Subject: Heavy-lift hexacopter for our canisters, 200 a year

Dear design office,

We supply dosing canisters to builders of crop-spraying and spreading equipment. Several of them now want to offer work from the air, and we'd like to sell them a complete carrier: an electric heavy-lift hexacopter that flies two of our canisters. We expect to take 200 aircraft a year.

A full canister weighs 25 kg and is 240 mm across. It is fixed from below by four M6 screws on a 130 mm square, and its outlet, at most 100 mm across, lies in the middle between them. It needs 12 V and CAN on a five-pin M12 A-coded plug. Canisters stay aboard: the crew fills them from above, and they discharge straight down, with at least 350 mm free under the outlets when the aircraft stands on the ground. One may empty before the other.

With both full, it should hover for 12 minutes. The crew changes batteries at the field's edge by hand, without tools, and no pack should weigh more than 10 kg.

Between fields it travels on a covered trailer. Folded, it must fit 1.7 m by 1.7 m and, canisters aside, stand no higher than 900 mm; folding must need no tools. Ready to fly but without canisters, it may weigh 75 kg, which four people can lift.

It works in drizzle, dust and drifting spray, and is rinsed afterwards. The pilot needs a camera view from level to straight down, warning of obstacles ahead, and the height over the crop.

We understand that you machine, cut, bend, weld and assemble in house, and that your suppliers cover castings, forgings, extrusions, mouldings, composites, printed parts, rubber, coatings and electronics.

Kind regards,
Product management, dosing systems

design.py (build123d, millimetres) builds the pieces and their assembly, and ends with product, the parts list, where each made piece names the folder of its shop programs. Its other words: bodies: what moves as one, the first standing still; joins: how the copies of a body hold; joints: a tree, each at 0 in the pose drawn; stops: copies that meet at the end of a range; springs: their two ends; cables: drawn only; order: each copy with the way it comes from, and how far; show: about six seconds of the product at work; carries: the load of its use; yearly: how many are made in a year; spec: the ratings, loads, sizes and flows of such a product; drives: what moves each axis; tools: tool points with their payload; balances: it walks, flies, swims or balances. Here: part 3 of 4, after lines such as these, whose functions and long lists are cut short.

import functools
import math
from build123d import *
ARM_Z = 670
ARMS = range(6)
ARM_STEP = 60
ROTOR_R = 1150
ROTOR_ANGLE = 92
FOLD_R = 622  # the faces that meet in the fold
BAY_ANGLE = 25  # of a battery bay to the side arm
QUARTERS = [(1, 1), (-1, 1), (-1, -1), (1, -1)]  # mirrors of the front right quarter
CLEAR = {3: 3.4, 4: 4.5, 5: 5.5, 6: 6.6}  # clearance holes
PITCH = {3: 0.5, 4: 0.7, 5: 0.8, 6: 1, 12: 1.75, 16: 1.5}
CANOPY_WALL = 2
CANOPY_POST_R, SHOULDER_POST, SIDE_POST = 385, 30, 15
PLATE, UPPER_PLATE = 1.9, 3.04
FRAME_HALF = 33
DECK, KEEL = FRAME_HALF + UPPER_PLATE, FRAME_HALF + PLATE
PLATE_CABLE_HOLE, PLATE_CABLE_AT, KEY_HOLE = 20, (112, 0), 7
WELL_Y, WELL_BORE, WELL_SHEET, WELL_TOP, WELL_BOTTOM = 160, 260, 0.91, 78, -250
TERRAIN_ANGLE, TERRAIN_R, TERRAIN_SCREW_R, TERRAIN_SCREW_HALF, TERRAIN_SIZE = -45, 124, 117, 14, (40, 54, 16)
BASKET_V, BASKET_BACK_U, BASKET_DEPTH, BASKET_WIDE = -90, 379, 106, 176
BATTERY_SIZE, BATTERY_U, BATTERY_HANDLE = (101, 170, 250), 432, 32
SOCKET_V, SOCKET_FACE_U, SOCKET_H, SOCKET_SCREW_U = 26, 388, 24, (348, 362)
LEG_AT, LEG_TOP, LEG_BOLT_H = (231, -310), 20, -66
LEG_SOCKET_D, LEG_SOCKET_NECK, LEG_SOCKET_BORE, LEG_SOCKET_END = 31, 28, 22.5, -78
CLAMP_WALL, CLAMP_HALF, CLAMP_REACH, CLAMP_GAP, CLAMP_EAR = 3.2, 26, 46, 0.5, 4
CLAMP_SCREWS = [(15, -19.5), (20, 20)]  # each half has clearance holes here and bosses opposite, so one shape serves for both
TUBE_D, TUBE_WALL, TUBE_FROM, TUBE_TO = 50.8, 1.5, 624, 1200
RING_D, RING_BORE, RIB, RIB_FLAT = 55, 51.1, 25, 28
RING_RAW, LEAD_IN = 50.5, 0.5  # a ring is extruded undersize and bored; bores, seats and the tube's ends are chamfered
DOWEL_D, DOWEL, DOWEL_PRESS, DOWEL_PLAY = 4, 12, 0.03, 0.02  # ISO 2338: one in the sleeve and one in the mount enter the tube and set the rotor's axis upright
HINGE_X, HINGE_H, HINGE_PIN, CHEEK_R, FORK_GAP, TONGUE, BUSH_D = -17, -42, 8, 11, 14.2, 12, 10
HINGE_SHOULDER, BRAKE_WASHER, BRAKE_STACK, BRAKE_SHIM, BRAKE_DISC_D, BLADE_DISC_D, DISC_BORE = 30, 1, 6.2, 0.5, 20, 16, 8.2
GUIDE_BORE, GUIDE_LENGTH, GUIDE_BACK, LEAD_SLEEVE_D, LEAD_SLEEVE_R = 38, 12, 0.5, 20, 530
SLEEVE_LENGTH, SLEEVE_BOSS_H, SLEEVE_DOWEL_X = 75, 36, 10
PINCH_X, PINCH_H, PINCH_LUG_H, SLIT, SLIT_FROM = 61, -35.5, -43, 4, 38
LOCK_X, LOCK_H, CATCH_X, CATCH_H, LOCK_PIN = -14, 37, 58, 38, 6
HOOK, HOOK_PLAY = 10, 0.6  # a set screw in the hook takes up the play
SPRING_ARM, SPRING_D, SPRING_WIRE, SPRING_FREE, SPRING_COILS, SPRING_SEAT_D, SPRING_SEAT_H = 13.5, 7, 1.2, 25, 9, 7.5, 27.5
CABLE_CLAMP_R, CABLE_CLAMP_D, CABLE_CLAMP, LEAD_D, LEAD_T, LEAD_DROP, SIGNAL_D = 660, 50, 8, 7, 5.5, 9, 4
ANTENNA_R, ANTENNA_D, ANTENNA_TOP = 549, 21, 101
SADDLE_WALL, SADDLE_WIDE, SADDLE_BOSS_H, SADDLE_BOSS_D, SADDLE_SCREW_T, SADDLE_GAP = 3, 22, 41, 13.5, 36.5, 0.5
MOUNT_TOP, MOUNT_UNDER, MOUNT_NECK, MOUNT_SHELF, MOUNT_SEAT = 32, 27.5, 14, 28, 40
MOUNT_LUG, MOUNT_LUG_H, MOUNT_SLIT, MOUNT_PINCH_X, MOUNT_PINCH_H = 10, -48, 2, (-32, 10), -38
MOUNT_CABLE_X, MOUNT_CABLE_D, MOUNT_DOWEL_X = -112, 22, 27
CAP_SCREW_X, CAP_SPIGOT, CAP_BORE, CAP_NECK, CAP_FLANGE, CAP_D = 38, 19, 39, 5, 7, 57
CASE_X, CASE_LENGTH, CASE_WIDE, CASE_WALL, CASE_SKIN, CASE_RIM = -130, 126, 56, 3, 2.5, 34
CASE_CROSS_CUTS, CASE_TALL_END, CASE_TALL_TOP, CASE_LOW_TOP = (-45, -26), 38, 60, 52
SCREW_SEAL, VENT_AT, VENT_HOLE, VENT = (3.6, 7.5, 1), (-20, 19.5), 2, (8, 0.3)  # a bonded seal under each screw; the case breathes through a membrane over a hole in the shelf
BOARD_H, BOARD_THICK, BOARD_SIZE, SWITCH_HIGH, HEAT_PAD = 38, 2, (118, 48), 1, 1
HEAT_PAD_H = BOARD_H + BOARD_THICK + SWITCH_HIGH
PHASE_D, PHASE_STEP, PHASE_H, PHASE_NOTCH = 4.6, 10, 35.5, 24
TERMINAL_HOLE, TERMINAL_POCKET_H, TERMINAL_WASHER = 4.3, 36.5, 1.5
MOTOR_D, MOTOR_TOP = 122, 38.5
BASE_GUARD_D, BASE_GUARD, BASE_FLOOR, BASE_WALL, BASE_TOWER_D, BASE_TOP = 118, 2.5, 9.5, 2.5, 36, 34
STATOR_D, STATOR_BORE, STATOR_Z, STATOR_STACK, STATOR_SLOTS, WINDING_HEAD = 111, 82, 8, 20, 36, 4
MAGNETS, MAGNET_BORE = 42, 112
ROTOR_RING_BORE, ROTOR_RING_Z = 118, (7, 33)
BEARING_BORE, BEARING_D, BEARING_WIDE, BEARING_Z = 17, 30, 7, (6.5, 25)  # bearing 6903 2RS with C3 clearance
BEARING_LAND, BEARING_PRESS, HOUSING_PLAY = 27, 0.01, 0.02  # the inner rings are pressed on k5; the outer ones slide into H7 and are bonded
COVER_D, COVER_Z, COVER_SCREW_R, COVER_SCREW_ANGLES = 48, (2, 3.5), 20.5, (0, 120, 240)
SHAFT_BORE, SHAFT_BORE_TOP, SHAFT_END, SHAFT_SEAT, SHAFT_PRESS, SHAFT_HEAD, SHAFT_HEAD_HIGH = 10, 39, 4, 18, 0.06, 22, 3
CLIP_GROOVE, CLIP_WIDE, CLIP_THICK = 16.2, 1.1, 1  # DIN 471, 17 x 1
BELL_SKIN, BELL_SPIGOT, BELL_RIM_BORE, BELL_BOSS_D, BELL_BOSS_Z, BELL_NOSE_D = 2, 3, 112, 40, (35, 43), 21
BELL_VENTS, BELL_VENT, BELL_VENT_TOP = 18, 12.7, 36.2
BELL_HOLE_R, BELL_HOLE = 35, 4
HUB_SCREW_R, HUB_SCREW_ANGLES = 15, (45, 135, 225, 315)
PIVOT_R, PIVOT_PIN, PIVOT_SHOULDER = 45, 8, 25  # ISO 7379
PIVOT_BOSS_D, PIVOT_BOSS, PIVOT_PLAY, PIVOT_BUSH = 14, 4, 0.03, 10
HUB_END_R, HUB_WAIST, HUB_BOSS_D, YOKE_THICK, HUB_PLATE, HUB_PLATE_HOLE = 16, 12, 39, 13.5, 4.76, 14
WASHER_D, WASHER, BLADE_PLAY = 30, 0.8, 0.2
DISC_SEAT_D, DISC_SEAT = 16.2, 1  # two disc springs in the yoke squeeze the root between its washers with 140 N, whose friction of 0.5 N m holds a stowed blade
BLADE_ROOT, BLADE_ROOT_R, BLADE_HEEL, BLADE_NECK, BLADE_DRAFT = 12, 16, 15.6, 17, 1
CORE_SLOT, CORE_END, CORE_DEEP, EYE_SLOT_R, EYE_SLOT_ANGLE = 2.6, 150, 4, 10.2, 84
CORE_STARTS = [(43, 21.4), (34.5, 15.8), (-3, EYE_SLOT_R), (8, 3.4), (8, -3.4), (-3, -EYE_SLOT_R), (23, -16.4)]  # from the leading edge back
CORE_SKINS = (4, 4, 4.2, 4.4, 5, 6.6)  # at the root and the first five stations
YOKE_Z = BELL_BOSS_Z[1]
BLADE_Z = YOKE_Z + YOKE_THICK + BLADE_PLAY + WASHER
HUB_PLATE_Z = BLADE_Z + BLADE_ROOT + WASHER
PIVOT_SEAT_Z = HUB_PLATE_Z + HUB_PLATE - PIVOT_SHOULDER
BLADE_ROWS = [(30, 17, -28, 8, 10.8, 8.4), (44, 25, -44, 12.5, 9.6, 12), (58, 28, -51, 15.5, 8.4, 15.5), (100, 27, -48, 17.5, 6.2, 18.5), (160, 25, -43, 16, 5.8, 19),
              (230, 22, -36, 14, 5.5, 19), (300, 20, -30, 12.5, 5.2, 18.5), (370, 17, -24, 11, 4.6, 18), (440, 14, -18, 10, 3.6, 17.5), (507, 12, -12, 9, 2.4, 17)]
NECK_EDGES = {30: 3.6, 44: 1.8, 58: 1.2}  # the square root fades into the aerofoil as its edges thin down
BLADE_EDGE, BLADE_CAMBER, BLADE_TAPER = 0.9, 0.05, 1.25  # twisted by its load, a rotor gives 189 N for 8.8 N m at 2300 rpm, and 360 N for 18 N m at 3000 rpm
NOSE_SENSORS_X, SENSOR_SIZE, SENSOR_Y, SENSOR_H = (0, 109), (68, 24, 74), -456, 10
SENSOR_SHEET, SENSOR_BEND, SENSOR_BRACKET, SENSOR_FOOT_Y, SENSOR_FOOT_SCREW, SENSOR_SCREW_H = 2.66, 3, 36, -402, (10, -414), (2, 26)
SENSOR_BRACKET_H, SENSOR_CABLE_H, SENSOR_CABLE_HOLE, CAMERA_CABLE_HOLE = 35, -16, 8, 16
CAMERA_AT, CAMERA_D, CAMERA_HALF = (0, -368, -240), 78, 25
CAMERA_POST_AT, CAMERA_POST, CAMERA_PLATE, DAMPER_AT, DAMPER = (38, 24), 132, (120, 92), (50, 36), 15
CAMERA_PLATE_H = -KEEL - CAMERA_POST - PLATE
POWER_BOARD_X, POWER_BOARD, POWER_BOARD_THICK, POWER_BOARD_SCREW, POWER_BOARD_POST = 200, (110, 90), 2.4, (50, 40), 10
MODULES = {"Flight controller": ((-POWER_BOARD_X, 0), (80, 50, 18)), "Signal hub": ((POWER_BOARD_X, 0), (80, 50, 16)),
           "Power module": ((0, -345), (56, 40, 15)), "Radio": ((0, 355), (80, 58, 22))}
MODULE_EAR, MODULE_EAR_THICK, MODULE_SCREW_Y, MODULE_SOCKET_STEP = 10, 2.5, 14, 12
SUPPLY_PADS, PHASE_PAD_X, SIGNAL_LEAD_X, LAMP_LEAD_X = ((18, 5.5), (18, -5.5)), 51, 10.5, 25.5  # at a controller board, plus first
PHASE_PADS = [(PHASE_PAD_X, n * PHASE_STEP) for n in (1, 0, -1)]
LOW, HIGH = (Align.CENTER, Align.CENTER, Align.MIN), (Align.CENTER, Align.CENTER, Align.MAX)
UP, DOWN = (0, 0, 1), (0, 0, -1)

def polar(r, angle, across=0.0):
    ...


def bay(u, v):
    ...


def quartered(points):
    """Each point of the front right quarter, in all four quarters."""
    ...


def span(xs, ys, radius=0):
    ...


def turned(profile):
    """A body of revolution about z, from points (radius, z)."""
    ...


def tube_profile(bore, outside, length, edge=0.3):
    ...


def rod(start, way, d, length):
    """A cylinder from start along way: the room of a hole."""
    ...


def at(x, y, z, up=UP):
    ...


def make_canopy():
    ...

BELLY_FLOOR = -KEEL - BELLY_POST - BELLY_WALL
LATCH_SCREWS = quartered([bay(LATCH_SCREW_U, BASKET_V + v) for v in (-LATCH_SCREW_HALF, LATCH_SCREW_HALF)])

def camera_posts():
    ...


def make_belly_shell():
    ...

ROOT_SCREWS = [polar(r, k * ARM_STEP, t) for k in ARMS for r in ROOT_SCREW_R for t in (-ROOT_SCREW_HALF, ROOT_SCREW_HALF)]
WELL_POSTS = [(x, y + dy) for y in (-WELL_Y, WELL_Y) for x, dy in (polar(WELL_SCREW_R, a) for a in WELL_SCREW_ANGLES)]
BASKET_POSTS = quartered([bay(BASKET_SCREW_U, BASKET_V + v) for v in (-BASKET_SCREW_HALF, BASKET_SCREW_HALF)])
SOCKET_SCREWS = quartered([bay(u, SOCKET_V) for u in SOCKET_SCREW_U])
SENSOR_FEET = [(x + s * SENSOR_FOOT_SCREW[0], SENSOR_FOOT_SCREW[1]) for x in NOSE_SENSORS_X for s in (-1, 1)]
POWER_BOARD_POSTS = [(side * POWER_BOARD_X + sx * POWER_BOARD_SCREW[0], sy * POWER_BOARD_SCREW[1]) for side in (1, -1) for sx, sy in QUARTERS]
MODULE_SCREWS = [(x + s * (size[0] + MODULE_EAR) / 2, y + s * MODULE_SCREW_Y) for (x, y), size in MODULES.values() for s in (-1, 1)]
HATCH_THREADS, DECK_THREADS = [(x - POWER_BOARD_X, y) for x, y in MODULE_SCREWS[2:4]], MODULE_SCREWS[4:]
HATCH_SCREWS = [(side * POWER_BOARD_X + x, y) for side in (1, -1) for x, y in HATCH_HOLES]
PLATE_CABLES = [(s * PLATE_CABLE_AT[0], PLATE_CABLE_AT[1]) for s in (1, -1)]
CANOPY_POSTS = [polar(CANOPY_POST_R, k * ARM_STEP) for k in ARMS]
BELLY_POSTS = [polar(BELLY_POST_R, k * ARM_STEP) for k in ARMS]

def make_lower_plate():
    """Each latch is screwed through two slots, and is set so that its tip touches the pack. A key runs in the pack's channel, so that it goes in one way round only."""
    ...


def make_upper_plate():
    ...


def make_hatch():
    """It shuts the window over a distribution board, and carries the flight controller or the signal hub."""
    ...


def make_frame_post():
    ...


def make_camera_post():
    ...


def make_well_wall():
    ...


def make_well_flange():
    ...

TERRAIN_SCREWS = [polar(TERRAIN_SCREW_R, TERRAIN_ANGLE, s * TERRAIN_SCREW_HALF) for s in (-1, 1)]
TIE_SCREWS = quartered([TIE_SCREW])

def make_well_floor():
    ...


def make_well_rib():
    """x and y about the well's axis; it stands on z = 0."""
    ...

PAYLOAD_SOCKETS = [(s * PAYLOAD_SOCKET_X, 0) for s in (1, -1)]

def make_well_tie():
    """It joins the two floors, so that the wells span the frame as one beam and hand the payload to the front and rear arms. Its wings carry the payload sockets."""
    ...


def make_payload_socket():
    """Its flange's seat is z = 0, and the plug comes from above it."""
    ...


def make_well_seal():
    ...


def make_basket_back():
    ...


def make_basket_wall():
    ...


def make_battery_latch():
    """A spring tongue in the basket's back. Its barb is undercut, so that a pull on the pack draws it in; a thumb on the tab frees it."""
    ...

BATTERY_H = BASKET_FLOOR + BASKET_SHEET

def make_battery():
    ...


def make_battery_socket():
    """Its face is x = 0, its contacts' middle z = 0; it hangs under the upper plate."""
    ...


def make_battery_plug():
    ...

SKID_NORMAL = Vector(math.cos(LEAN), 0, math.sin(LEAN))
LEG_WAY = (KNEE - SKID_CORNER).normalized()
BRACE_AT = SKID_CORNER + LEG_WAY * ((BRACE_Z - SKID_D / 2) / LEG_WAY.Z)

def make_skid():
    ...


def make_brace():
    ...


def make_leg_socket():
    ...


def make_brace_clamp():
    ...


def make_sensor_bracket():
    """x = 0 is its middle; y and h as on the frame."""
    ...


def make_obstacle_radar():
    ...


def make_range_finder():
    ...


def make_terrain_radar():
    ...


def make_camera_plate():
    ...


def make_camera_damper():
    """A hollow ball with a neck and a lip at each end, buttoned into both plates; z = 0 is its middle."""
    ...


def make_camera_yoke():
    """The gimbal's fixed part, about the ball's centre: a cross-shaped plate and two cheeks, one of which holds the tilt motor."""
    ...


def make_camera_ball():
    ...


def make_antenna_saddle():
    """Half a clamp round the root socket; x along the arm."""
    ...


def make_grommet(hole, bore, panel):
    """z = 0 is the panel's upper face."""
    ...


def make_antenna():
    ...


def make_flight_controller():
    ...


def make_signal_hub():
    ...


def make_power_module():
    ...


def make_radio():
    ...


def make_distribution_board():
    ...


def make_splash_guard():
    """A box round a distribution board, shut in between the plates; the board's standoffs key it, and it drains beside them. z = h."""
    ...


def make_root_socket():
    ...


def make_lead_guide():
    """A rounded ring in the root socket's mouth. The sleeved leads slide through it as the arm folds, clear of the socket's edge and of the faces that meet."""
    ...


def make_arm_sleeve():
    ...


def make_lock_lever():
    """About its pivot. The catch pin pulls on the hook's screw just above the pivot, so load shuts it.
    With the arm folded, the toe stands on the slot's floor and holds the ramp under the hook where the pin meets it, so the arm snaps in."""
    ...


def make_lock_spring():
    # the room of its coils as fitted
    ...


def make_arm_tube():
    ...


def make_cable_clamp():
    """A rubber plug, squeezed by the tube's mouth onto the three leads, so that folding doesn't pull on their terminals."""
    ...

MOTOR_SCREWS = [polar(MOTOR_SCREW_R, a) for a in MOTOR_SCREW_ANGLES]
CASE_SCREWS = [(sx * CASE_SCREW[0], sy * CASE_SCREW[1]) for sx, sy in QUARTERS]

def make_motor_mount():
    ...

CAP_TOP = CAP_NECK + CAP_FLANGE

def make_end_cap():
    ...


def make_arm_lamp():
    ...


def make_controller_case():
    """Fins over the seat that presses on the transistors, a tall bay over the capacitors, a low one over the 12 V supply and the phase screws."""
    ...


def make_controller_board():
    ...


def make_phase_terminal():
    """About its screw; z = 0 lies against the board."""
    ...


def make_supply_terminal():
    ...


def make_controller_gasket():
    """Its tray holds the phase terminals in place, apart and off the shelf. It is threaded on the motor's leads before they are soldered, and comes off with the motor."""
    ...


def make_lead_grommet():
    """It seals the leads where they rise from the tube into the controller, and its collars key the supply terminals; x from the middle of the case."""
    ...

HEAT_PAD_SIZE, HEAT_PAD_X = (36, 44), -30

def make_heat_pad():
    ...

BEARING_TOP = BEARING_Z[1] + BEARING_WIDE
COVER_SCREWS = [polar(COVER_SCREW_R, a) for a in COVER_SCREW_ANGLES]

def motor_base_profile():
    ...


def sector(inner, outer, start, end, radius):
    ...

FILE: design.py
BASE_ROOM_R, BASE_WINDOW, BASE_WINDOW_ANGLES = STATOR_BORE / 2 - BASE_WALL, 52, (5, 123, 185, 303)


def base_windows():
    """Cooling windows in the floor, and in the guard under the windings; the one toward the controller is open for the phase leads."""
    floor = [sector(COVER_D / 2 + 2, BASE_ROOM_R, a, a + BASE_WINDOW, 5) for a in BASE_WINDOW_ANGLES]
    guard = [sector(STATOR_BORE / 2 + 3.5, BASE_GUARD_D / 2 - 3.5, a + 3, a + 27, 3.5) for a in range(-165, 165, 30)]
    return floor, [*guard, span((-BASE_GUARD_D, -STATOR_BORE / 2 - 3.5), (-PHASE_NOTCH / 2, PHASE_NOTCH / 2), 3.5)]


def make_motor_base():
    with BuildPart() as base:
        add(turned(motor_base_profile()))
        with BuildSketch(Plane.XY.offset(BASE_FLOOR)):
            Circle(BASE_ROOM_R)
            Circle(BASE_TOWER_D / 2, mode=Mode.SUBTRACT)
        extrude(amount=BASE_TOP, mode=Mode.SUBTRACT)
        with BuildSketch():
            for windows in base_windows():
                add(windows)
            for places, d in ((MOTOR_SCREWS, 5), (COVER_SCREWS, 3)):
                with Locations(places):
                    Circle(d / 2)
        extrude(amount=BASE_FLOOR, mode=Mode.SUBTRACT)
    return base.part


def make_stator():
    with BuildPart() as stator:
        with BuildSketch():
            Circle(STATOR_D / 2)
            with PolarLocations(STATOR_D / 2 - 4, STATOR_SLOTS, 180 / STATOR_SLOTS):
                Rectangle(10, 2.2, mode=Mode.SUBTRACT)
            Circle(STATOR_D / 2 - 1.5, mode=Mode.SUBTRACT)
            Circle(STATOR_BORE / 2 + 3.5)
            with PolarLocations(STATOR_D / 2 - 6.5, STATOR_SLOTS):
                Rectangle(11.5, 3.6)
            Circle(STATOR_BORE / 2, mode=Mode.SUBTRACT)
        extrude(amount=STATOR_STACK)
    return stator.part


def make_windings():
    """A coil on each tooth, joined by the ring of phase links under them."""
    with BuildPart(mode=Mode.PRIVATE) as coil:
        with BuildSketch(Plane.YZ.offset(STATOR_BORE / 2 + 4)):
            with Locations((0, STATOR_STACK / 2)):
                SlotOverall(STATOR_STACK + 2 * WINDING_HEAD - 1, 7.2, rotation=90)
                Rectangle(3.6, STATOR_STACK, mode=Mode.SUBTRACT)
        extrude(amount=8.4)
    with BuildPart() as windings:
        add(turned([(45.5, -WINDING_HEAD), (47.5, -WINDING_HEAD), (47.5, -2.5), (45.5, -2.5)]))
        with PolarLocations(0, STATOR_SLOTS):
            add(coil.part)
    return windings.part


def make_magnet_ring():
    with BuildPart() as ring:
        with BuildSketch():
            Circle(ROTOR_RING_BORE / 2 - 0.05)
            Circle(MAGNET_BORE / 2, mode=Mode.SUBTRACT)
            with PolarLocations(MAGNET_BORE / 2, MAGNETS):
                Rectangle(4.4, 1.2, mode=Mode.SUBTRACT)
        extrude(amount=STATOR_STACK)
    return ring.part


def rotor_ring_profile():
    return tube_profile(ROTOR_RING_BORE, MOTOR_D, ROTOR_RING_Z[1] - ROTOR_RING_Z[0])


def make_rotor_ring():
    return turned(rotor_ring_profile())


def rotor_bell_profile():
    ring_top, spigot, under = ROTOR_RING_Z[1], ROTOR_RING_BORE / 2 - 0.03, MOTOR_TOP - BELL_SKIN
    boss, seat = BELL_BOSS_D / 2, SHAFT_SEAT / 2
    return [(seat, BEARING_TOP), (BELL_NOSE_D / 2, BEARING_TOP), (BELL_NOSE_D / 2, BELL_BOSS_Z[0]), (boss, BELL_BOSS_Z[0]), (boss, under), (BELL_RIM_BORE / 2, under), (BELL_RIM_BORE / 2, ring_top - BELL_SPIGOT),
            (spigot - 0.5, ring_top - BELL_SPIGOT), (spigot, ring_top - BELL_SPIGOT + 0.5), (spigot, ring_top), (MOTOR_D / 2, ring_top), (MOTOR_D / 2, MOTOR_TOP - 1), (MOTOR_D / 2 - 1, MOTOR_TOP),
            (boss + 3, MOTOR_TOP), (boss, MOTOR_TOP + 3), (boss, BELL_BOSS_Z[1]), (seat + 0.5, BELL_BOSS_Z[1]), (seat, BELL_BOSS_Z[1] - 0.5)]


HUB_SCREWS, BELL_HOLES = [polar(HUB_SCREW_R, a) for a in HUB_SCREW_ANGLES], [(0, s * BELL_HOLE_R) for s in (1, -1)]


def make_rotor_bell():
    with BuildPart() as bell:
        add(turned(rotor_bell_profile()))
        with BuildSketch(Plane.XY.offset(BELL_VENT_TOP)):
            with PolarLocations(MOTOR_D / 2, BELL_VENTS):
                Rectangle(16, BELL_VENT)
        extrude(amount=-10, mode=Mode.SUBTRACT)
        add([rod((x, y, BELL_BOSS_Z[0]), UP, d, 10) for places, d in ((HUB_SCREWS, 4), (BELL_HOLES, BELL_HOLE)) for x, y in places], mode=Mode.SUBTRACT)
    return bell.part


def rotor_shaft_profile(stock=0):
    """stock: what is left on the seats for grinding. The bore is blind, so that no rain runs down to the bearings."""
    r, seat, head, top = (BEARING_BORE + BEARING_PRESS) / 2 + stock, (SHAFT_SEAT + SHAFT_PRESS) / 2 + stock, SHAFT_HEAD / 2 - 0.02, BELL_BOSS_Z[1] + SHAFT_HEAD_HIGH
    groove = (BEARING_Z[0] - CLIP_WIDE, BEARING_Z[0])
    return [(SHAFT_BORE / 2, SHAFT_END), (r - stock - 0.3, SHAFT_END), (r, SHAFT_END + 0.3 + stock), (r, groove[0]), (CLIP_GROOVE / 2, groove[0]), (CLIP_GROOVE / 2, groove[1]), (r, groove[1]), (r, BEARING_TOP + 0.5),
            (seat, BEARING_TOP + 1.5), (seat, BELL_BOSS_Z[1] - 0.4), (seat + 0.4, BELL_BOSS_Z[1]), (head, BELL_BOSS_Z[1]), (head, top - 0.5), (head - 0.5, top), (0, top), (0, SHAFT_BORE_TOP + 0.3 * SHAFT_BORE), (SHAFT_BORE / 2, SHAFT_BORE_TOP)]


def make_rotor_shaft():
    return turned(rotor_shaft_profile())


SPACER_LENGTH = BEARING_Z[1] - BEARING_Z[0] - BEARING_WIDE


def outer_spacer_profile():
    return tube_profile(BEARING_LAND, BEARING_D - 0.15, SPACER_LENGTH)


def inner_spacer_profile():
    return tube_profile(BEARING_BORE + 0.15, BELL_NOSE_D - 0.5, SPACER_LENGTH)


def make_outer_spacer():
    return turned(outer_spacer_profile())


def make_inner_spacer():
    return turned(inner_spacer_profile())


def bearing_cover_profile():
    spigot, top = BEARING_D / 2 - 0.08, BEARING_Z[0] - 0.2
    return [(0, COVER_Z[0]), (COVER_D / 2, COVER_Z[0]), (COVER_D / 2, COVER_Z[1]), (spigot, COVER_Z[1]), (spigot, top - 0.3), (spigot - 0.3, top), (13, top), (13, COVER_Z[1] - 0.3), (0, COVER_Z[1] - 0.3)]


def make_bearing_cover():
    with BuildPart() as cover:
        add(turned(bearing_cover_profile()))
        add([rod((x, y, 0), UP, CLEAR[3], 5) for x, y in COVER_SCREWS], mode=Mode.SUBTRACT)
    return cover.part


# ================================================================ propeller
def hub_plan():
    with BuildSketch() as plan:
        Circle(HUB_BOSS_D / 2 + 0.5)
        Rectangle(2 * PIVOT_R, 2 * HUB_WAIST)
        with Locations((PIVOT_R, 0), (-PIVOT_R, 0)):
            Circle(HUB_END_R)
        fillet([v for v in plan.vertices() if abs(abs(v.Y) - HUB_WAIST) < 0.01], 8)
    return plan.sketch


def make_hub_yoke():
    with BuildPart() as yoke:
        extrude(hub_plan(), YOKE_THICK)
        Cylinder(HUB_BOSS_D / 2, HUB_PLATE_Z - YOKE_Z, align=LOW)
        with Locations((PIVOT_R, 0), (-PIVOT_R, 0)):
            Cylinder(PIVOT_BOSS_D / 2, PIVOT_BOSS, align=HIGH)
        with Locations((PIVOT_R, 0, YOKE_THICK), (-PIVOT_R, 0, YOKE_THICK)):
            Cylinder(DISC_SEAT_D / 2, DISC_SEAT, align=HIGH, mode=Mode.SUBTRACT)
        add([rod((0, 0, 0), UP, SHAFT_HEAD, 30), *[rod((x, y, 0), UP, CLEAR[4], 30) for x, y in HUB_SCREWS]], mode=Mode.SUBTRACT)
        add([hole for s in (1, -1) for hole in (rod((s * PIVOT_R, 0, -PIVOT_BOSS), UP, 6, 30), rod((s * PIVOT_R, 0, PIVOT_SEAT_Z - YOKE_Z), UP, PIVOT_PIN + PIVOT_PLAY, 30))], mode=Mode.SUBTRACT)
    return yoke.part


def make_hub_plate():
    with BuildPart() as plate:
        with BuildSketch():
            add(hub_plan())
            for places, d in (([(0, 0)], HUB_PLATE_HOLE), (HUB_SCREWS, CLEAR[4]), ([(PIVOT_R, 0), (-PIVOT_R, 0)], PIVOT_PIN + 0.1)):
                with Locations(places):
                    Circle(d / 2, mode=Mode.SUBTRACT)
        extrude(amount=HUB_PLATE)
    return plate.part


def make_blade_washer():
    with BuildPart() as washer:
        with BuildSketch():
            Circle(WASHER_D / 2)
            Circle(PIVOT_PIN / 2 + 0.2, mode=Mode.SUBTRACT)
        extrude(amount=WASHER)
    return washer.part


CHORD_SHARES = [(1 - math.cos(math.pi * k / 8)) / 2 for k in range(9)]


def blade_sections(hand):
    """For each station, the points of its back and of its face, from the leading to the trailing edge. hand 1 turns anticlockwise from above."""
    lean = BLADE_ROOT * math.tan(math.radians(BLADE_DRAFT))
    sections = [[[Vector(BLADE_NECK, hand * half * (1 - 2 * s), z) for s in CHORD_SHARES] for half, z in ((BLADE_ROOT_R - lean, BLADE_ROOT), (BLADE_ROOT_R, 0))]]
    for x, lead, trail, pitch, thick, high in BLADE_ROWS:
        chord, edge, back, face = lead - trail, NECK_EDGES.get(x, BLADE_EDGE), [], []
        lean = max(0.05, edge * math.tan(math.radians(BLADE_DRAFT)))
        for s in CHORD_SHARES:
            middle = high - s * chord * math.tan(math.radians(pitch)) + 4 * BLADE_CAMBER * chord * s * (1 - s)
            half = edge / 2 + (thick - edge) * 1.42 * math.sqrt(s) * (1 - s) ** BLADE_TAPER
            back.append(Vector(x, hand * (lead - lean - s * (chord - 2 * lean)), middle + half))
            face.append(Vector(x, hand * (lead - s * chord), middle - half))
        sections.append([back, face])
    return sections


def blade_curve(points):
    return Edge.make_spline(points, parameters=[k + 4 * s for k, s in enumerate(CHORD_SHARES)])


def blade_root():
    with BuildPart() as root:
        with BuildSketch():
            Circle(BLADE_ROOT_R)
            Rectangle(BLADE_NECK + 5, 2 * BLADE_ROOT_R, align=(Align.MIN, Align.CENTER))
            split(bisect_by=Plane.YZ.offset(-BLADE_HEEL))  # a flat for the gate
        extrude(amount=BLADE_ROOT, taper=BLADE_DRAFT)
        split(bisect_by=Plane.YZ.offset(BLADE_NECK), keep=Keep.BOTTOM)
        Cone(BUSH_D / 2 - 0.35, BUSH_D / 2 - 0.15, BLADE_ROOT, align=LOW, mode=Mode.SUBTRACT)  # as moulded
    return root.part

def blade_coring(hand):
    """The steel that forms the slots along the neck, and the one behind the eye."""
    under_skin = []
    for (back, face), skin in zip(blade_sections(hand), CORE_SKINS):
        top = [p - Vector(UP) * skin for p in back]
        under_skin.append(Wire([blade_curve(top), *Wire.make_polygon([top[-1], *[(p.X, p.Y, -20) for p in (top[-1], top[0])], top[0]], close=False).edges()]))
    with BuildPart() as room:
        with Locations((BLADE_NECK, 0, BLADE_ROOT - CORE_SKINS[0])):
            Box(3 * BLADE_NECK, 2 * BLADE_ROOT_R, 20, align=(Align.MAX, Align.CENTER, Align.MAX))
        add(Solid.make_loft(under_skin, ruled=True))
    with BuildPart() as slots:
        with BuildSketch(Plane.XY.offset(-CORE_DEEP)):
            for start, y in CORE_STARTS:
                with Locations(((start + CORE_END) / 2, hand * y)):
                    SlotCenterToCenter(CORE_END - start, CORE_SLOT)
            SlotArc(Edge.make_three_point_arc(*[polar(EYE_SLOT_R, 180 + k * EYE_SLOT_ANGLE / 2) for k in (-1, 0, 1)]), CORE_SLOT)
        extrude(amount=2 * BLADE_ROOT, taper=BLADE_DRAFT)
        add(room.part, mode=Mode.INTERSECT)
    return slots.part


def blade(hand):
    """Blades are weighed and paired to 0.1 g m about the rotor's axis, and each rotor is then balanced to G 6.3."""
    wires = [Wire([blade_curve(back), Edge.make_line(back[-1], face[-1]), blade_curve(face[::-1]), Edge.make_line(face[0], back[0])]) for back, face in blade_sections(hand)]
    with BuildPart() as body:
        add(blade_root())
        add(Solid.make_loft(wires, ruled=True))
        add([blade_coring(hand), rod((0, 0, 0), UP, BUSH_D, BLADE_ROOT)], mode=Mode.SUBTRACT)
    return body.part


def make_blade_ccw():
    return blade(1)


def make_blade_cw():
    return blade(-1)


# ================================================================ standard parts
def socket_screw(profile, key, top, deep):
    with BuildPart() as screw:
        add(turned(profile))
        with BuildSketch(Plane.XY.offset(top)):
            RegularPolygon(key / 2, 6, major_radius=False)
        extrude(amount=-deep, mode=Mode.SUBTRACT)
    return screw.part


def shank(d, length):
    return [(0, -length), (d * 0.38, -length), (d / 2, d * 0.12 - length), (d / 2, 0)]


@functools.cache
def make_cap_screw(d, length):  # ISO 4762
    head, key = {3: (5.5, 2.5), 4: (7, 3), 5: (8.5, 4)}[d]
    return socket_screw([*shank(d, length), (head / 2, 0), (head / 2, d * 0.9), (head / 2 - d * 0.1, d), (0, d)], key, d, d * 0.55)


@functools.cache
def make_button_screw(d, length):  # ISO 7380
    head, key = {3: (5.7, 2), 4: (7.6, 2.5), 5: (9.5, 3), 6: (10.5, 4)}[d]
    high = d * 0.55
    return socket_screw([*shank(d, length), (head / 2, 0), (head / 2, high * 0.15), (head * 0.45, high * 0.4), (head * 0.21, high), (0, high)], key, high, d * 0.33)


def make_terminal_screw():  # ISO 4762 M4 x 8 with a captive spring washer, DIN 6900; the washer bears at z = 0
    with BuildPart() as screw:
        with Locations((0, 0, TERMINAL_WASHER)):
            add(make_cap_screw(4, 8))
        Cylinder(4, TERMINAL_WASHER, align=LOW)
    return screw.part


def make_vent():
    return turned([(0, 0), (VENT[0] / 2, 0), (VENT[0] / 2, VENT[1]), (0, VENT[1])])


def make_tapping_screw():  # ISO 7049, 4.2 x 16
    with BuildPart() as screw:
        add(turned([(0, -16), (0.4, -16), (2.1, -12.64), (2.1, 0), (4, 0), (4, 2.02), (2.6, 3.49), (0, 3.49)]))
        with Locations((0, 0, 3.49)):
            for turn in (0, 90):
                Box(4.2, 1, 2.2, rotation=(0, 0, turn), align=HIGH, mode=Mode.SUBTRACT)
    return screw.part


def make_insert(d, length):  # heat-set, brass
    return turned([(d / 2, -length), (d / 2 + 0.5, -length), (d / 2 + 0.5, 0), (d / 2, 0)])


def make_set_screw(d, length):  # ISO 4026
    return socket_screw([*shank(d, length), (0, 0)], d / 2, 0, d * 0.6)


def make_shoulder_screw(length):  # ISO 7379, 8 with M6; the shoulder ends at z = 0
    return socket_screw([(0, -11), (2.4, -11), (3, -10.4), (3, -2.6), (2.3, -2.6), (2.3, 0), (3.76, 0), (4, 0.24), (4, length), (6.5, length), (6.5, length + 5), (6, length + 5.5), (0, length + 5.5)], 4, length + 5.5, 3.3)


def hexagon(flats, high, bore):
    with BuildPart() as body:
        with BuildSketch():
            RegularPolygon(flats / 2, 6, major_radius=False)
            Circle(bore / 2, mode=Mode.SUBTRACT)
        extrude(amount=high)
    return body.part


@functools.cache
def make_lock_nut(d):  # ISO 10511
    flats, body, high = {4: (7, 3.2, 5), 5: (8, 4.7, 6.2), 6: (10, 5.2, 7)}[d]
    with BuildPart() as nut:
        add(hexagon(flats, body, d))
        add(turned([(d / 2, body), (flats * 0.47, body), (flats * 0.4, high), (d / 2, high)]))
    return nut.part


def make_standoff(d, length):
    return hexagon({3: 5.5, 4: 7}[d], length, d)


def make_spring_pin():  # ISO 8750, 6 x 24: its coil is drawn as a tube, at the size of its hole
    return turned([(2, 0), (2.6, 0), (3, 1.5), (3, 22.5), (2.6, 24), (2, 24)])


def make_washer(bore, d, thick):  # ISO 7089 and 7093
    return turned([(bore / 2, 0), (d / 2, 0), (d / 2, thick), (bore / 2, thick)])


def make_disc_stack(d, high):  # DIN 2093
    # the room of its discs as fitted
    return make_washer(DISC_BORE, d, high)


def make_dowel():  # ISO 2338
    return turned([(0, 0), *tube_profile(0, DOWEL_D, DOWEL, 0.4)[1:]])


def make_bush():  # 8 x 10 x 10
    return make_washer(PIVOT_PIN + 0.04, BUSH_D + 0.04, PIVOT_BUSH)


def make_bearing_inner_ring():
    return turned([(BEARING_BORE / 2, 0, 0.3), (10.6, 0), (10.6, BEARING_WIDE), (BEARING_BORE / 2, BEARING_WIDE, 0.3)])


def make_bearing_outer_ring():
    # balls, cage and seals are drawn as one with it
    r = BEARING_D / 2
    return turned([(10.65, 0.3), (12.9, 0.3), (12.9, 0), (r, 0, 0.3), (r, BEARING_WIDE, 0.3), (12.9, BEARING_WIDE), (12.9, BEARING_WIDE - 0.3), (10.65, BEARING_WIDE - 0.3)])


def make_circlip():  # DIN 471, 17 x 1
    inner = CLIP_GROOVE / 2
    with BuildPart() as ring:
        with BuildSketch():
            with Locations((0, 0.46)):
                Circle(inner + 1.84)
            with Locations((0, -0.6 * inner)):
                Rectangle(10.1, inner, align=(Align.CENTER, Align.MAX))
            Circle(inner + 3.8, mode=Mode.INTERSECT)
            Circle(inner, mode=Mode.SUBTRACT)
            Rectangle(3.3, 2 * inner, align=(Align.CENTER, Align.MAX), mode=Mode.SUBTRACT)
            with Locations((-3.35, -9.6), (3.35, -9.6)):
                Circle(0.85, mode=Mode.SUBTRACT)
        extrude(amount=CLIP_THICK)
    return ring.part


# ================================================================ places
BODY = Pos(0, 0, ARM_Z)
ARM = [BODY * Rot(0, 0, k * ARM_STEP) for k in ARMS]
FOLD = [arm * Pos(FOLD_R, 0, 0) for arm in ARM]
TIP = [arm * Pos(ROTOR_R, 0, 0) for arm in ARM]
CASE = [tip * Pos(CASE_X, 0, 0) for tip in TIP]
CAP = [arm * Pos(TUBE_TO, 0, 0) * Rot(0, 90, 0) for arm in ARM]
MOTOR = [tip * Pos(0, 0, MOUNT_TOP) for tip in TIP]
ROTOR = [motor * Rot(0, 0, ROTOR_ANGLE) for motor in MOTOR]
PIVOTS = [[rotor * Rot(0, 0, turn) * Pos(PIVOT_R, 0, 0) for turn in (0, 180)] for rotor in ROTOR]
SENSE = [1 if k % 2 else -1 for k in ARMS]  # 1: anticlockwise from above
BAY_TURN = [-BAY_ANGLE, 180 + BAY_ANGLE, 180 - BAY_ANGLE, BAY_ANGLE]
BASKET = [BODY * Pos(*p, 0) * Rot(0, 0, turn) for p, turn in zip(quartered([bay(BASKET_BACK_U, BASKET_V)]), BAY_TURN)]
SOCKET = [BODY * Pos(*p, SOCKET_H) * Rot(0, 0, turn) for p, turn in zip(quartered([bay(SOCKET_FACE_U, SOCKET_V)]), BAY_TURN)]
WELL = [BODY * Rot(0, 0, turn) * Pos(0, -WELL_Y, 0) for turn in (0, 180)]
LEG = [BODY * Pos(*p, 0) * Rot(0, 0, 0 if p[1] > 0 else 180) for p in quartered([LEG_AT])]
SADDLE = [ARM[k] * Pos(ANTENNA_R, 0, 0) for k in (0, 3)]
HALF = [BODY * Rot(0, 0, turn) for turn in (0, 180)]
POWER = [half * Pos(POWER_BOARD_X, 0, 0) for half in HALF]
HATCH_TOP = DECK + UPPER_PLATE
CAMERA = BODY * Pos(*CAMERA_AT)
DAMPERS = [(sx * DAMPER_AT[0], CAMERA_AT[1] + sy * DAMPER_AT[1]) for sx, sy in QUARTERS]
SIDEWAYS, OTHER_WAY = (0, 1, 0), (0, -1, 0)


def clamp_place(sx, sy):
    flip = lambda v: Vector(sx * v.X, sy * v.Y, v.Z)
    return Location(Plane(flip(BRACE_AT), x_dir=flip(LEG_WAY), z_dir=flip(LEG_WAY).cross(-flip(SKID_NORMAL))))


CLAMP = [clamp_place(sx, sy) for sx, sy in QUARTERS]
CANOPY_POST_LENGTH = [SHOULDER_POST if k % 3 else SIDE_POST for k in ARMS]


def copies(piece, places):
    return [place * piece for place in places]


def on_frame(points, h, up=UP):
    return [BODY * at(x, y, h, up) for x, y in points]


def each(places, *within):
    return [place * spot for place in places for spot in within]


CLAMP_HALVES, SADDLE_HALVES = each(CLAMP, Rot(0, 0, 0), Rot(0, 180, 0)), each(SADDLE, Rot(0, 0, 0), Rot(180, 0, 0))
COVER_SEATS = on_frame(BELLY_POSTS, BELLY_FLOOR, DOWN) + [BODY * at(*p, DECK + high + CANOPY_WALL) for p, high in zip(CANOPY_POSTS, CANOPY_POST_LENGTH)]

if __name__ == "__main__":
    assembly = Compound(children=[
        BODY * Pos(0, 0, -KEEL) * make_lower_plate(),  # Lower plate-1
        BODY * Pos(0, 0, FRAME_HALF) * make_upper_plate(),  # Upper plate-1
        BODY * Pos(*CAMERA_AT[:2], -FRAME_HALF) * make_grommet(CAMERA_CABLE_HOLE, 12, 2),  # Small grommet-1
        *copies(make_grommet(PLATE_CABLE_HOLE, 15, 3), on_frame(PLATE_CABLES, DECK)),  # Large grommet
        BODY * make_canopy(),  # Canopy-1
        BODY * make_belly_shell(),  # Belly shell-1
        *copies(make_root_socket(), FOLD),  # Root socket
        *copies(make_lead_guide(), each(FOLD, at(-GUIDE_BACK - GUIDE_LENGTH, 0, 0, (1, 0, 0)))),  # Lead guide
        *copies(make_frame_post(), on_frame(WELL_POSTS + BASKET_POSTS, -FRAME_HALF)),  # Frame post
        *copies(make_button_screw(5, 10), on_frame(ROOT_SCREWS + WELL_POSTS + BASKET_POSTS, -KEEL, DOWN) + on_frame(ROOT_SCREWS, DECK)),  # Frame screw, thread lock
        *copies(make_button_screw(5, 12), on_frame(WELL_POSTS + BASKET_POSTS, DECK + PLATE)),  # Carrier screw, thread lock
        *copies(make_well_wall(), WELL),  # Well wall
        *copies(make_well_flange(), each(WELL, Pos(0, 0, DECK))),  # Well flange
        *copies(make_well_floor(), each(WELL, Pos(0, 0, WELL_BOTTOM))),  # Well floor
        *copies(make_well_rib(), each(WELL, *[Pos(0, 0, WELL_BOTTOM + PLATE) * Rot(0, 0, turn) for turn in (0, 180)])),  # Well rib
        BODY * Pos(0, 0, WELL_BOTTOM - PLATE) * make_well_tie(),  # Well tie-1
        *copies(make_button_screw(4, 10), on_frame(TIE_SCREWS, WELL_BOTTOM + PLATE)),  # Tie screw
        *copies(make_lock_nut(4), on_frame(TIE_SCREWS, WELL_BOTTOM - PLATE, DOWN)),  # Tie nut
        *copies(make_payload_socket(), on_frame(PAYLOAD_SOCKETS, WELL_BOTTOM, DOWN)),  # Payload socket
        *copies(hexagon(19, 3, 16), on_frame(PAYLOAD_SOCKETS, WELL_BOTTOM - PLATE, DOWN)),  # Payload socket nut
        *copies(make_well_seal(), each(WELL, Pos(0, 0, WELL_TOP))),  # Well seal
        *copies(make_basket_back(), BASKET),  # Basket back
        *copies(make_basket_wall(), BASKET),  # Basket wall
        *copies(make_battery_latch(), BASKET),  # Battery latch
        *copies(make_insert(3, 6), on_frame(LATCH_SCREWS, -FRAME_HALF, DOWN)),  # Latch insert
        *copies(make_button_screw(3, 8), on_frame(LATCH_SCREWS, -KEEL, DOWN) + on_frame(SOCKET_SCREWS, DECK)),  # Bay screw
        *copies(make_battery(), each(BASKET, Pos(BATTERY_U - BASKET_BACK_U, 0, BATTERY_H))),  # Battery
        *copies(make_battery_socket(), SOCKET),  # Battery socket
        *copies(make_battery_plug(), SOCKET),  # Battery plug
        *copies(make_leg_socket(), LEG),  # Leg socket
        *copies(make_button_screw(6, 12), on_frame(quartered([LEG_AT]), DECK)),  # Leg socket screw, thread lock
        *copies(make_skid(), [Rot(0, 0, 0), Rot(0, 0, 180)]),  # Skid
        *copies(make_cap_screw(5, 35), each(LEG, at(0, LEG_SOCKET_NECK / 2, LEG_BOLT_H, SIDEWAYS))),  # Leg bolt
        *copies(make_lock_nut(5), each(LEG, at(0, -LEG_SOCKET_NECK / 2, LEG_BOLT_H, OTHER_WAY))),  # Leg nut
        *copies(make_brace(), [Rot(0, 0, 0), Rot(0, 0, 180)]),  # Brace
        *copies(make_brace_clamp(), CLAMP_HALVES),  # Brace clamp
        *copies(make_antenna_saddle(), SADDLE_HALVES),  # Antenna saddle
        *copies(make_tapping_screw(), each(CLAMP_HALVES, *[Pos(x, y, CLAMP_GAP + CLAMP_EAR) for x, y in CLAMP_SCREWS]) + each(SADDLE_HALVES, Pos(0, SADDLE_SCREW_T, SADDLE_GAP + CLAMP_EAR))),  # Clamp screw
        *copies(make_insert(5, 8), each(SADDLE, Pos(0, 0, SADDLE_BOSS_H))),  # Antenna insert
        *copies(make_antenna(), each(SADDLE, Pos(0, 0, SADDLE_BOSS_H))),  # Antenna
        *copies(make_standoff(4, SHOULDER_POST), on_frame([p for k, p in enumerate(CANOPY_POSTS) if k % 3], DECK)),  # Long standoff
        *copies(make_standoff(4, SIDE_POST), on_frame(CANOPY_POSTS[::3], DECK) + on_frame(BELLY_POSTS, -KEEL, DOWN)),  # Short standoff
        *copies(make_button_screw(4, 8), on_frame(CANOPY_POSTS, FRAME_HALF, DOWN) + on_frame(BELLY_POSTS, -FRAME_HALF) + each(COVER_SEATS, Pos(0, 0, 1))),  # Cover screw
        *copies(make_washer(4.3, 12, 1), COVER_SEATS),  # Cover washer
        *copies(make_sensor_bracket(), [BODY * Pos(x, 0, 0) for x in NOSE_SENSORS_X]),  # Sensor bracket
        *copies(make_button_screw(4, 10), on_frame(SENSOR_FEET, -KEEL, DOWN)),  # Bracket screw
        *copies(make_lock_nut(4), on_frame(SENSOR_FEET, SENSOR_SHEET - FRAME_HALF)),  # Bracket nut
        BODY * Pos(NOSE_SENSORS_X[0], SENSOR_Y, SENSOR_H) * make_obstacle_radar(),  # Obstacle radar-1
        BODY * Pos(NOSE_SENSORS_X[1], SENSOR_Y, SENSOR_H) * make_range_finder(),  # Range finder-1
        WELL[0] * Rot(0, 0, TERRAIN_ANGLE) * Pos(TERRAIN_R, 0, WELL_BOTTOM) * make_terrain_radar(),  # Terrain radar-1
        *copies(make_hatch(), each(POWER, Pos(0, 0, DECK))),  # Hatch
        *copies(make_button_screw(4, 8), on_frame(HATCH_SCREWS, HATCH_TOP)),  # Hatch screw
        BODY * Pos(*MODULES["Flight controller"][0], HATCH_TOP) * make_flight_controller(),  # Flight controller-1
        BODY * Pos(*MODULES["Signal hub"][0], HATCH_TOP) * make_signal_hub(),  # Signal hub-1
        BODY * Pos(*MODULES["Power module"][0], DECK) * make_power_module(),  # Power module-1
        BODY * Pos(*MODULES["Radio"][0], DECK) * make_radio(),  # Radio-1
        *copies(make_distribution_board(), each(POWER, Pos(0, 0, POWER_BOARD_POST - FRAME_HALF))),  # Distribution board
        *copies(make_splash_guard(), POWER),  # Splash guard
        *copies(make_standoff(3, POWER_BOARD_POST), on_frame(POWER_BOARD_POSTS, -FRAME_HALF)),  # Board standoff
        *copies(make_button_screw(3, 6), on_frame(POWER_BOARD_POSTS, -KEEL, DOWN) + on_frame(POWER_BOARD_POSTS, POWER_BOARD_POST + POWER_BOARD_THICK - FRAME_HALF)
                + on_frame(MODULE_SCREWS[:4], HATCH_TOP + MODULE_EAR_THICK) + on_frame(DECK_THREADS, DECK + MODULE_EAR_THICK)
                + [BODY * at(x, SENSOR_Y + SENSOR_SHEET, h, SIDEWAYS) for x in NOSE_SENSORS_X for h in SENSOR_SCREW_H] + [WELL[0] * at(*p, WELL_BOTTOM + PLATE) for p in TERRAIN_SCREWS]),  # Unit screw
        *copies(make_camera_post(), on_frame(camera_posts(), -KEEL, DOWN)),  # Camera post
        BODY * Pos(*CAMERA_AT[:2], CAMERA_PLATE_H) * make_camera_plate(),  # Camera plate-1
        *copies(make_button_screw(5, 10), on_frame(camera_posts(), -FRAME_HALF) + on_frame(camera_posts(), CAMERA_PLATE_H, DOWN)),  # Camera post screw, thread lock
        *copies(make_camera_damper(), on_frame(DAMPERS, CAMERA_PLATE_H - DAMPER / 2)),  # Camera damper
        CAMERA * make_camera_yoke(),  # Camera yoke-1
        CAMERA * make_camera_ball(),  # Camera ball-1
        *copies(make_shoulder_screw(HINGE_SHOULDER), each(FOLD, at(HINGE_X, RIB / 2 + BRAKE_SHIM + BRAKE_STACK - HINGE_SHOULDER, HINGE_H, SIDEWAYS))),  # Hinge pin
        *copies(make_disc_stack(BRAKE_DISC_D, BRAKE_STACK), each(FOLD, at(HINGE_X, RIB / 2 + BRAKE_SHIM, HINGE_H, SIDEWAYS))),  # Hinge spring
        *copies(make_washer(HINGE_PIN + 0.04, 14, BRAKE_SHIM), each(FOLD, at(HINGE_X, RIB / 2, HINGE_H, SIDEWAYS))),  # Hinge shim
        *copies(make_lock_nut(6), each(FOLD, at(HINGE_X, -RIB / 2 - 1.6, HINGE_H, OTHER_WAY))),  # Hinge nut
        *copies(make_washer(6.4, 12, 1.6), each(FOLD, at(HINGE_X, -RIB / 2, HINGE_H, OTHER_WAY))),  # Hinge washer
        *copies(make_bush(), each(FOLD, at(HINGE_X, -PIVOT_BUSH / 2, HINGE_H, SIDEWAYS))),  # Hinge bush
        *copies(make_washer(DISC_BORE, 2 * CHEEK_R, BRAKE_WASHER), each(FOLD, at(HINGE_X, -TONGUE / 2, HINGE_H, OTHER_WAY), at(HINGE_X, TONGUE / 2, HINGE_H, SIDEWAYS))),  # Friction washer
        *copies(make_lock_lever(), each(FOLD, Pos(LOCK_X, 0, LOCK_H))),  # Lock lever
        *copies(make_lock_spring(), each(FOLD, Pos(LOCK_X - SPRING_ARM, 0, SPRING_SEAT_H))),  # Lock spring
        *copies(make_spring_pin(), each(FOLD, at(LOCK_X, -12, LOCK_H, SIDEWAYS))),  # Lever pin
        *copies(make_spring_pin(), each(FOLD, at(CATCH_X, -12, CATCH_H, SIDEWAYS))),  # Catch pin
        *copies(make_set_screw(4, HOOK), each(FOLD, at(CATCH_X + LOCK_PIN / 2 + 0.02 + HOOK, 0, CATCH_H, (1, 0, 0)))),  # Hook screw, thread lock
        *copies(make_arm_sleeve(), FOLD),  # Arm sleeve
        *copies(make_dowel(), each(FOLD, Pos(SLEEVE_DOWEL_X, 0, SLEEVE_BOSS_H - LEAD_IN - DOWEL))),  # Sleeve dowel
        *copies(make_cap_screw(5, 25), each(FOLD, at(PINCH_X, RIB / 2, PINCH_H, SIDEWAYS))),  # Sleeve pinch screw
        *copies(make_arm_tube(), each(ARM, Pos(TUBE_FROM, 0, 0))),  # Arm tube
        *copies(make_cable_clamp(), each(ARM, Pos(CABLE_CLAMP_R, 0, 0))),  # Cable clamp
        *copies(make_motor_mount(), TIP),  # Motor mount
        *copies(make_dowel(), each(TIP, Pos(MOUNT_DOWEL_X, 0, MOUNT_TOP - LEAD_IN - DOWEL))),  # Mount dowel
        *copies(make_cap_screw(5, 20), each(TIP, *[at(x, MOUNT_LUG, MOUNT_PINCH_H, SIDEWAYS) for x in MOUNT_PINCH_X])),  # Mount pinch screw
        *copies(make_end_cap(), CAP),  # End cap
        *copies(make_button_screw(4, 8), each(TIP, at(CAP_SCREW_X, RING_D / 2, 0, SIDEWAYS))),  # End cap screw
        *copies(make_arm_lamp(), each(CAP, Pos(0, 0, CAP_TOP))),  # Arm lamp
        *copies(make_controller_gasket(), each(CASE, Pos(0, 0, MOUNT_TOP))),  # Controller gasket
        *copies(make_lead_grommet(), CASE),  # Lead grommet
        *copies(make_vent(), each(CASE, Pos(*VENT_AT, MOUNT_TOP))),  # Controller vent
        *copies(make_supply_terminal(), each(CASE, *[Pos(x, y, BOARD_H) for x, y in SUPPLY_PADS])),  # Supply terminal
        *copies(make_phase_terminal(), each(CASE, *[Pos(x, y, BOARD_H) for x, y in PHASE_PADS])),  # Phase terminal
        *copies(make_controller_board(), each(CASE, Pos(0, 0, BOARD_H))),  # Controller board
        *copies(make_terminal_screw(), each(CASE, *[Pos(x, y, BOARD_H + BOARD_THICK) for x, y in (*SUPPLY_PADS, *PHASE_PADS)])),  # Terminal screw
        *copies(make_heat_pad(), each(CASE, Pos(HEAT_PAD_X, 0, HEAT_PAD_H))),  # Heat pad
        *copies(make_controller_case(), CASE),  # Controller case
        *copies(make_washer(*SCREW_SEAL), each(CASE, *[at(x, y, CASE_LOW_TOP) for x, y in CASE_SCREWS])),  # Screw seal
        *copies(make_cap_screw(3, 20), each(CASE, *[at(x, y, CASE_LOW_TOP + SCREW_SEAL[2]) for x, y in CASE_SCREWS])),  # Controller screw
        *copies(make_motor_base(), MOTOR),  # Motor base
        *copies(make_cap_screw(5, 12), each(TIP, *[at(x, y, MOUNT_UNDER, DOWN) for x, y in MOTOR_SCREWS])),  # Motor screw, thread lock
        *copies(make_stator(), each(MOTOR, Pos(0, 0, STATOR_Z))),  # Motor stator
        *copies(make_windings(), each(MOTOR, Pos(0, 0, STATOR_Z))),  # Motor windings
        *copies(make_bearing_outer_ring(), each(MOTOR, *[Pos(0, 0, z) for z in BEARING_Z])),  # Bearing outer ring
        *copies(make_bearing_inner_ring(), each(MOTOR, *[Pos(0, 0, z) for z in BEARING_Z])),  # Bearing inner ring
        *copies(make_outer_spacer(), each(MOTOR, Pos(0, 0, BEARING_Z[0] + BEARING_WIDE))),  # Outer spacer
        *copies(make_inner_spacer(), each(MOTOR, Pos(0, 0, BEARING_Z[0] + BEARING_WIDE))),  # Inner spacer
        *copies(make_bearing_cover(), MOTOR),  # Bearing cover
        *copies(make_button_screw(3, 6), each(MOTOR, *[at(x, y, COVER_Z[0], DOWN) for x, y in COVER_SCREWS])),  # Bearing cover screw
        *copies(make_rotor_shaft(), ROTOR),  # Rotor shaft
        *copies(make_circlip(), each(ROTOR, Pos(0, 0, BEARING_Z[0] - CLIP_THICK))),  # Circlip
        *copies(make_rotor_bell(), ROTOR),  # Rotor bell
        *copies(make_rotor_ring(), each(ROTOR, Pos(0, 0, ROTOR_RING_Z[0]))),  # Rotor ring
        *copies(make_magnet_ring(), each(ROTOR, Pos(0, 0, STATOR_Z))),  # Motor magnet ring
        *copies(make_hub_yoke(), each(ROTOR, Pos(0, 0, YOKE_Z))),  # Hub yoke
        *copies(make_hub_plate(), each(ROTOR, Pos(0, 0, HUB_PLATE_Z))),  # Hub plate
        *copies(make_cap_screw(4, 40), each(ROTOR, *[at(x, y, HUB_PLATE_Z + HUB_PLATE) for x, y in HUB_SCREWS])),  # Hub screw, thread lock
        *copies(make_shoulder_screw(PIVOT_SHOULDER), each(sum(PIVOTS, []), Pos(0, 0, PIVOT_SEAT_Z))),  # Blade pivot
        *copies(make_bush(), each(sum(PIVOTS, []), Pos(0, 0, BLADE_Z + (BLADE_ROOT - PIVOT_BUSH) / 2))),  # Blade bush
        *copies(make_blade_washer(), each(sum(PIVOTS, []), Pos(0, 0, BLADE_Z - WASHER), Pos(0, 0, HUB_PLATE_Z - WASHER))),  # Blade washer
        *copies(make_disc_stack(BLADE_DISC_D, DISC_SEAT + BLADE_PLAY), each(sum(PIVOTS, []), Pos(0, 0, YOKE_Z + YOKE_THICK - DISC_SEAT))),  # Blade spring
        *copies(make_blade_cw(), each(sum(PIVOTS[0::2], []), Pos(0, 0, BLADE_Z))),  # Propeller blade CW
        *copies(make_blade_ccw(), each(sum(PIVOTS[1::2], []), Pos(0, 0, BLADE_Z))),  # Propeller blade CCW
    ])


# ================================================================ product
BLACK, GREY, DARK = "#333538 anodised", "#9a9da2 anodised", "#3b3d40 paint"
AL, AL_HARD, AL_SHEET = "aluminium 6061-T6", "aluminium 7075-T6", "aluminium 5052-H32"

MADE = {
    "Canopy": ("ASA", "#fa2f3c plastic"), "Belly shell": ("ASA", "#85878a plastic"),
    "Lower plate": (AL_HARD, BLACK), "Upper plate": (AL_HARD, BLACK), "Frame post": (AL, BLACK), "Root socket": (AL, BLACK),
    "Well wall": (AL_SHEET, DARK), "Well flange": (AL_SHEET, DARK), "Well floor": (AL_SHEET, DARK), "Well tie": (AL_SHEET, BLACK), "Well seal": ("foam", "black rubber"),
    "Basket back": (AL_SHEET, "#8f9194 paint"), "Basket wall": (AL_SHEET, "#8f9194 paint"), "Battery latch": ("PA6", "black plastic"),
    "Leg socket": (AL, BLACK), "Skid": (AL, "#55585c paint"), "Brace": (AL, "#55585c paint"), "Brace clamp": ("PA6-GF30", "black plastic"),
    "Antenna saddle": ("PA6-GF30", "#3b3d40 plastic"), "Sensor bracket": (AL_SHEET, BLACK), "Camera post": (AL, BLACK), "Camera plate": (AL_HARD, BLACK),
    "Distribution board": ("FR4", "green"), "Lock lever": (AL_HARD, GREY), "Lock spring": ("stainless steel 304", "stainless steel"),
    "Arm sleeve": (AL, BLACK), "Arm tube": (AL, "#404245 paint"), "Motor mount": (AL, BLACK), "End cap": (AL, BLACK),
    "Controller gasket": ("silicone", "black rubber"), "Controller board": ("FR4", "green"), "Controller case": (AL, BLACK),
    "Motor base": (AL, BLACK), "Outer spacer": (AL, "aluminium"), "Inner spacer": (AL, "aluminium"), "Bearing cover": (AL, BLACK),
    "Rotor shaft": ("stainless steel 420", "stainless steel"), "Rotor bell": (AL, GREY), "Rotor ring": ("mild steel S235", "#9a9da2 paint"),
    "Hub yoke": (AL_HARD, BLACK), "Hub plate": (AL_HARD, GREY), "Blade washer": ("acetal (POM)", "black plastic"),
    "Propeller blade CW": ("PA6-GF30", "#45484b plastic"), "Propeller blade CCW": ("PA6-GF30", "#45484b plastic"),
    "Cable clamp": ("rubber EPDM", "black rubber"), "Lead grommet": ("rubber EPDM", "black rubber"),
    "Well rib": (AL_SHEET, DARK), "Hatch": (AL_HARD, BLACK), "Splash guard": ("ASA", "black plastic"), "Lead guide": ("PA12", "black plastic"),
    "Phase terminal": ("brass C360", "tin"), "Supply terminal": ("brass C360", "tin"),
}
# Every screw that ends in a metal thread, the blade pivots too, has a locking patch or is set with thread lock.
FASTENERS = {
    "Frame screw, thread lock": "ISO7380 M5x10", "Carrier screw, thread lock": "ISO7380 M5x12", "Bay screw": "ISO7380 M3x8", "Leg socket screw, thread lock": "ISO7380 M6x12", "Leg bolt": "ISO4762 M5x35", "Leg nut": "ISO7040 M5",
    "Tie screw": "ISO7380 M4x10", "Tie nut": "ISO10511 M4", "Clamp screw": "TAPPING 4.2x16", "Bracket nut": "ISO10511 M4", "Cover screw": "ISO7380 M4x8", "Bracket screw": "ISO7380 M4x10", "Unit screw": "ISO7380 M3x6",
    "Camera post screw, thread lock": "ISO7380 M5x10", "Hinge nut": "ISO7040 M6", "Hinge washer": "ISO7089 M6", "Hook screw, thread lock": "ISO4026 M4x10",
    "Sleeve dowel": "ISO2338 4x12", "Mount dowel": "ISO2338 4x12", "Sleeve pinch screw": "ISO4762 M5x25", "Mount pinch screw": "ISO4762 M5x20", "End cap screw": "ISO7380 M4x8", "Controller screw": "ISO4762 M3x20",
    "Motor screw, thread lock": "ISO4762 M5x12", "Bearing cover screw": "ISO7380 M3x6", "Hub screw, thread lock": "ISO4762 M4x40", "Hatch screw": "ISO7380 M4x8",
}


def thread(d, start, end, male=False):
    return {"male": male, "d": d, "pitch": PITCH[d], "from": list(start), "to": list(end)}


def unit(name, material, finish, grams, threads=()):
    return {"bought": name, "material": material, "finish": finish, "grams": grams, **({"threads": list(threads)} if threads else {})}


def standoff(d, length, grams):
    return unit(f"hexagon standoff M{d} x {length}, female-female, nickel-plated brass", "brass", "nickel", grams, [thread(d, (0, 0, 0), (0, 0, length / 2)), thread(d, (0, 0, length), (0, 0, length / 2))])


def shoulder_screw(length, grams):
    return unit(f"shoulder screw 8 x {length}, M6, ISO 7379, stainless", "stainless steel", "stainless steel", grams, [thread(6, (0, 0, -2.6), (0, 0, -11), male=True)])


SPRING_PIN = unit("coiled spring pin ISO 8750 6 x 24, stainless", "stainless spring steel 301", "stainless steel", 2.9)
BUSH = unit("wrapped composite bush 8 x 10 x 10, PTFE-lined bronze, ISO 3547", "bronze", "bronze", 2.2)
SENSOR_THREADS = [thread(3, (0, 0, h - SENSOR_H), (0, -8, h - SENSOR_H)) for h in SENSOR_SCREW_H]
MOTOR_KIT = "frameless brushless outrunner motor 11120, 60 KV, 36 slots, 42 poles, sensorless, 66.6 V, 9.5 N m, 19 N m peak"
GIMBAL = "ball camera with tilt gimbal, brushless motor with encoder, 12 V 6 W"
PLUG_PAIR = "anti-spark battery connector, 2 poles, keyed, 100 V 150 A"
BOUGHT = {
    "Battery": unit("lithium polymer battery pack 18S 66.6 V 16 Ah with 150 A fuse, management board, protection and thermistor", "PC-ABS", "#3a3b3d plastic", 6850),
    "Battery socket": unit(PLUG_PAIR + ", panel socket", "PA6", "#3a3b3d plastic", 38, [thread(3, (u - SOCKET_FACE_U, 0, FRAME_HALF - SOCKET_H), (u - SOCKET_FACE_U, 0, FRAME_HALF - SOCKET_H - 8)) for u in SOCKET_SCREW_U]),
    "Battery plug": unit(PLUG_PAIR + ", cable plug", "PA6", "#e0b010 plastic", 24),
    "Antenna": unit("combined rod antenna, GNSS helix 5 V and 2.4 GHz dipole, two coax leads, M5 stud", "ASA", "#2b2c2e plastic", 32, [thread(5, (0, 0, 0), (0, 0, -8), male=True)]),
    "Long standoff": standoff(4, SHOULDER_POST, 8.4), "Short standoff": standoff(4, SIDE_POST, 4.2), "Board standoff": standoff(3, POWER_BOARD_POST, 1.7),
    "Obstacle radar": unit("obstacle radar 24 GHz, CAN, 12 V 2 W, IP67", "ASA", "#3a3b3d plastic", 110, SENSOR_THREADS),
    "Range finder": unit("laser range finder, CAN, 12 V 1 W, IP67", "ASA", "#3a3b3d plastic", 95, SENSOR_THREADS),
    "Terrain radar": unit("terrain radar 24 GHz, CAN, 12 V 1.5 W, IP67", "ASA", "#2b2c2e plastic", 45, [thread(3, (TERRAIN_SCREW_R - TERRAIN_R, s * TERRAIN_SCREW_HALF, 0), (TERRAIN_SCREW_R - TERRAIN_R, s * TERRAIN_SCREW_HALF, -8)) for s in (1, -1)]),
    "Flight controller": unit("flight controller with damped gyroscopes, barometer, two-antenna RTK receiver and six motor outputs, two inputs 5 V 5 W", "aluminium", BLACK, 95),
    "Signal hub": unit("CAN signal hub with a resettable fuse on each port, 12 V 1 W", "ABS", "black plastic", 55),
    "Power module": unit("power module, two inputs 24 to 80 V, two regulators 5 V 3 A, two 12 V 3 A, each output fused", "aluminium", BLACK, 60),
    "Radio": unit("radio and video link with fan, two antenna sockets and a fused camera port, 12 V 8 W", "ABS", "black plastic", 110),
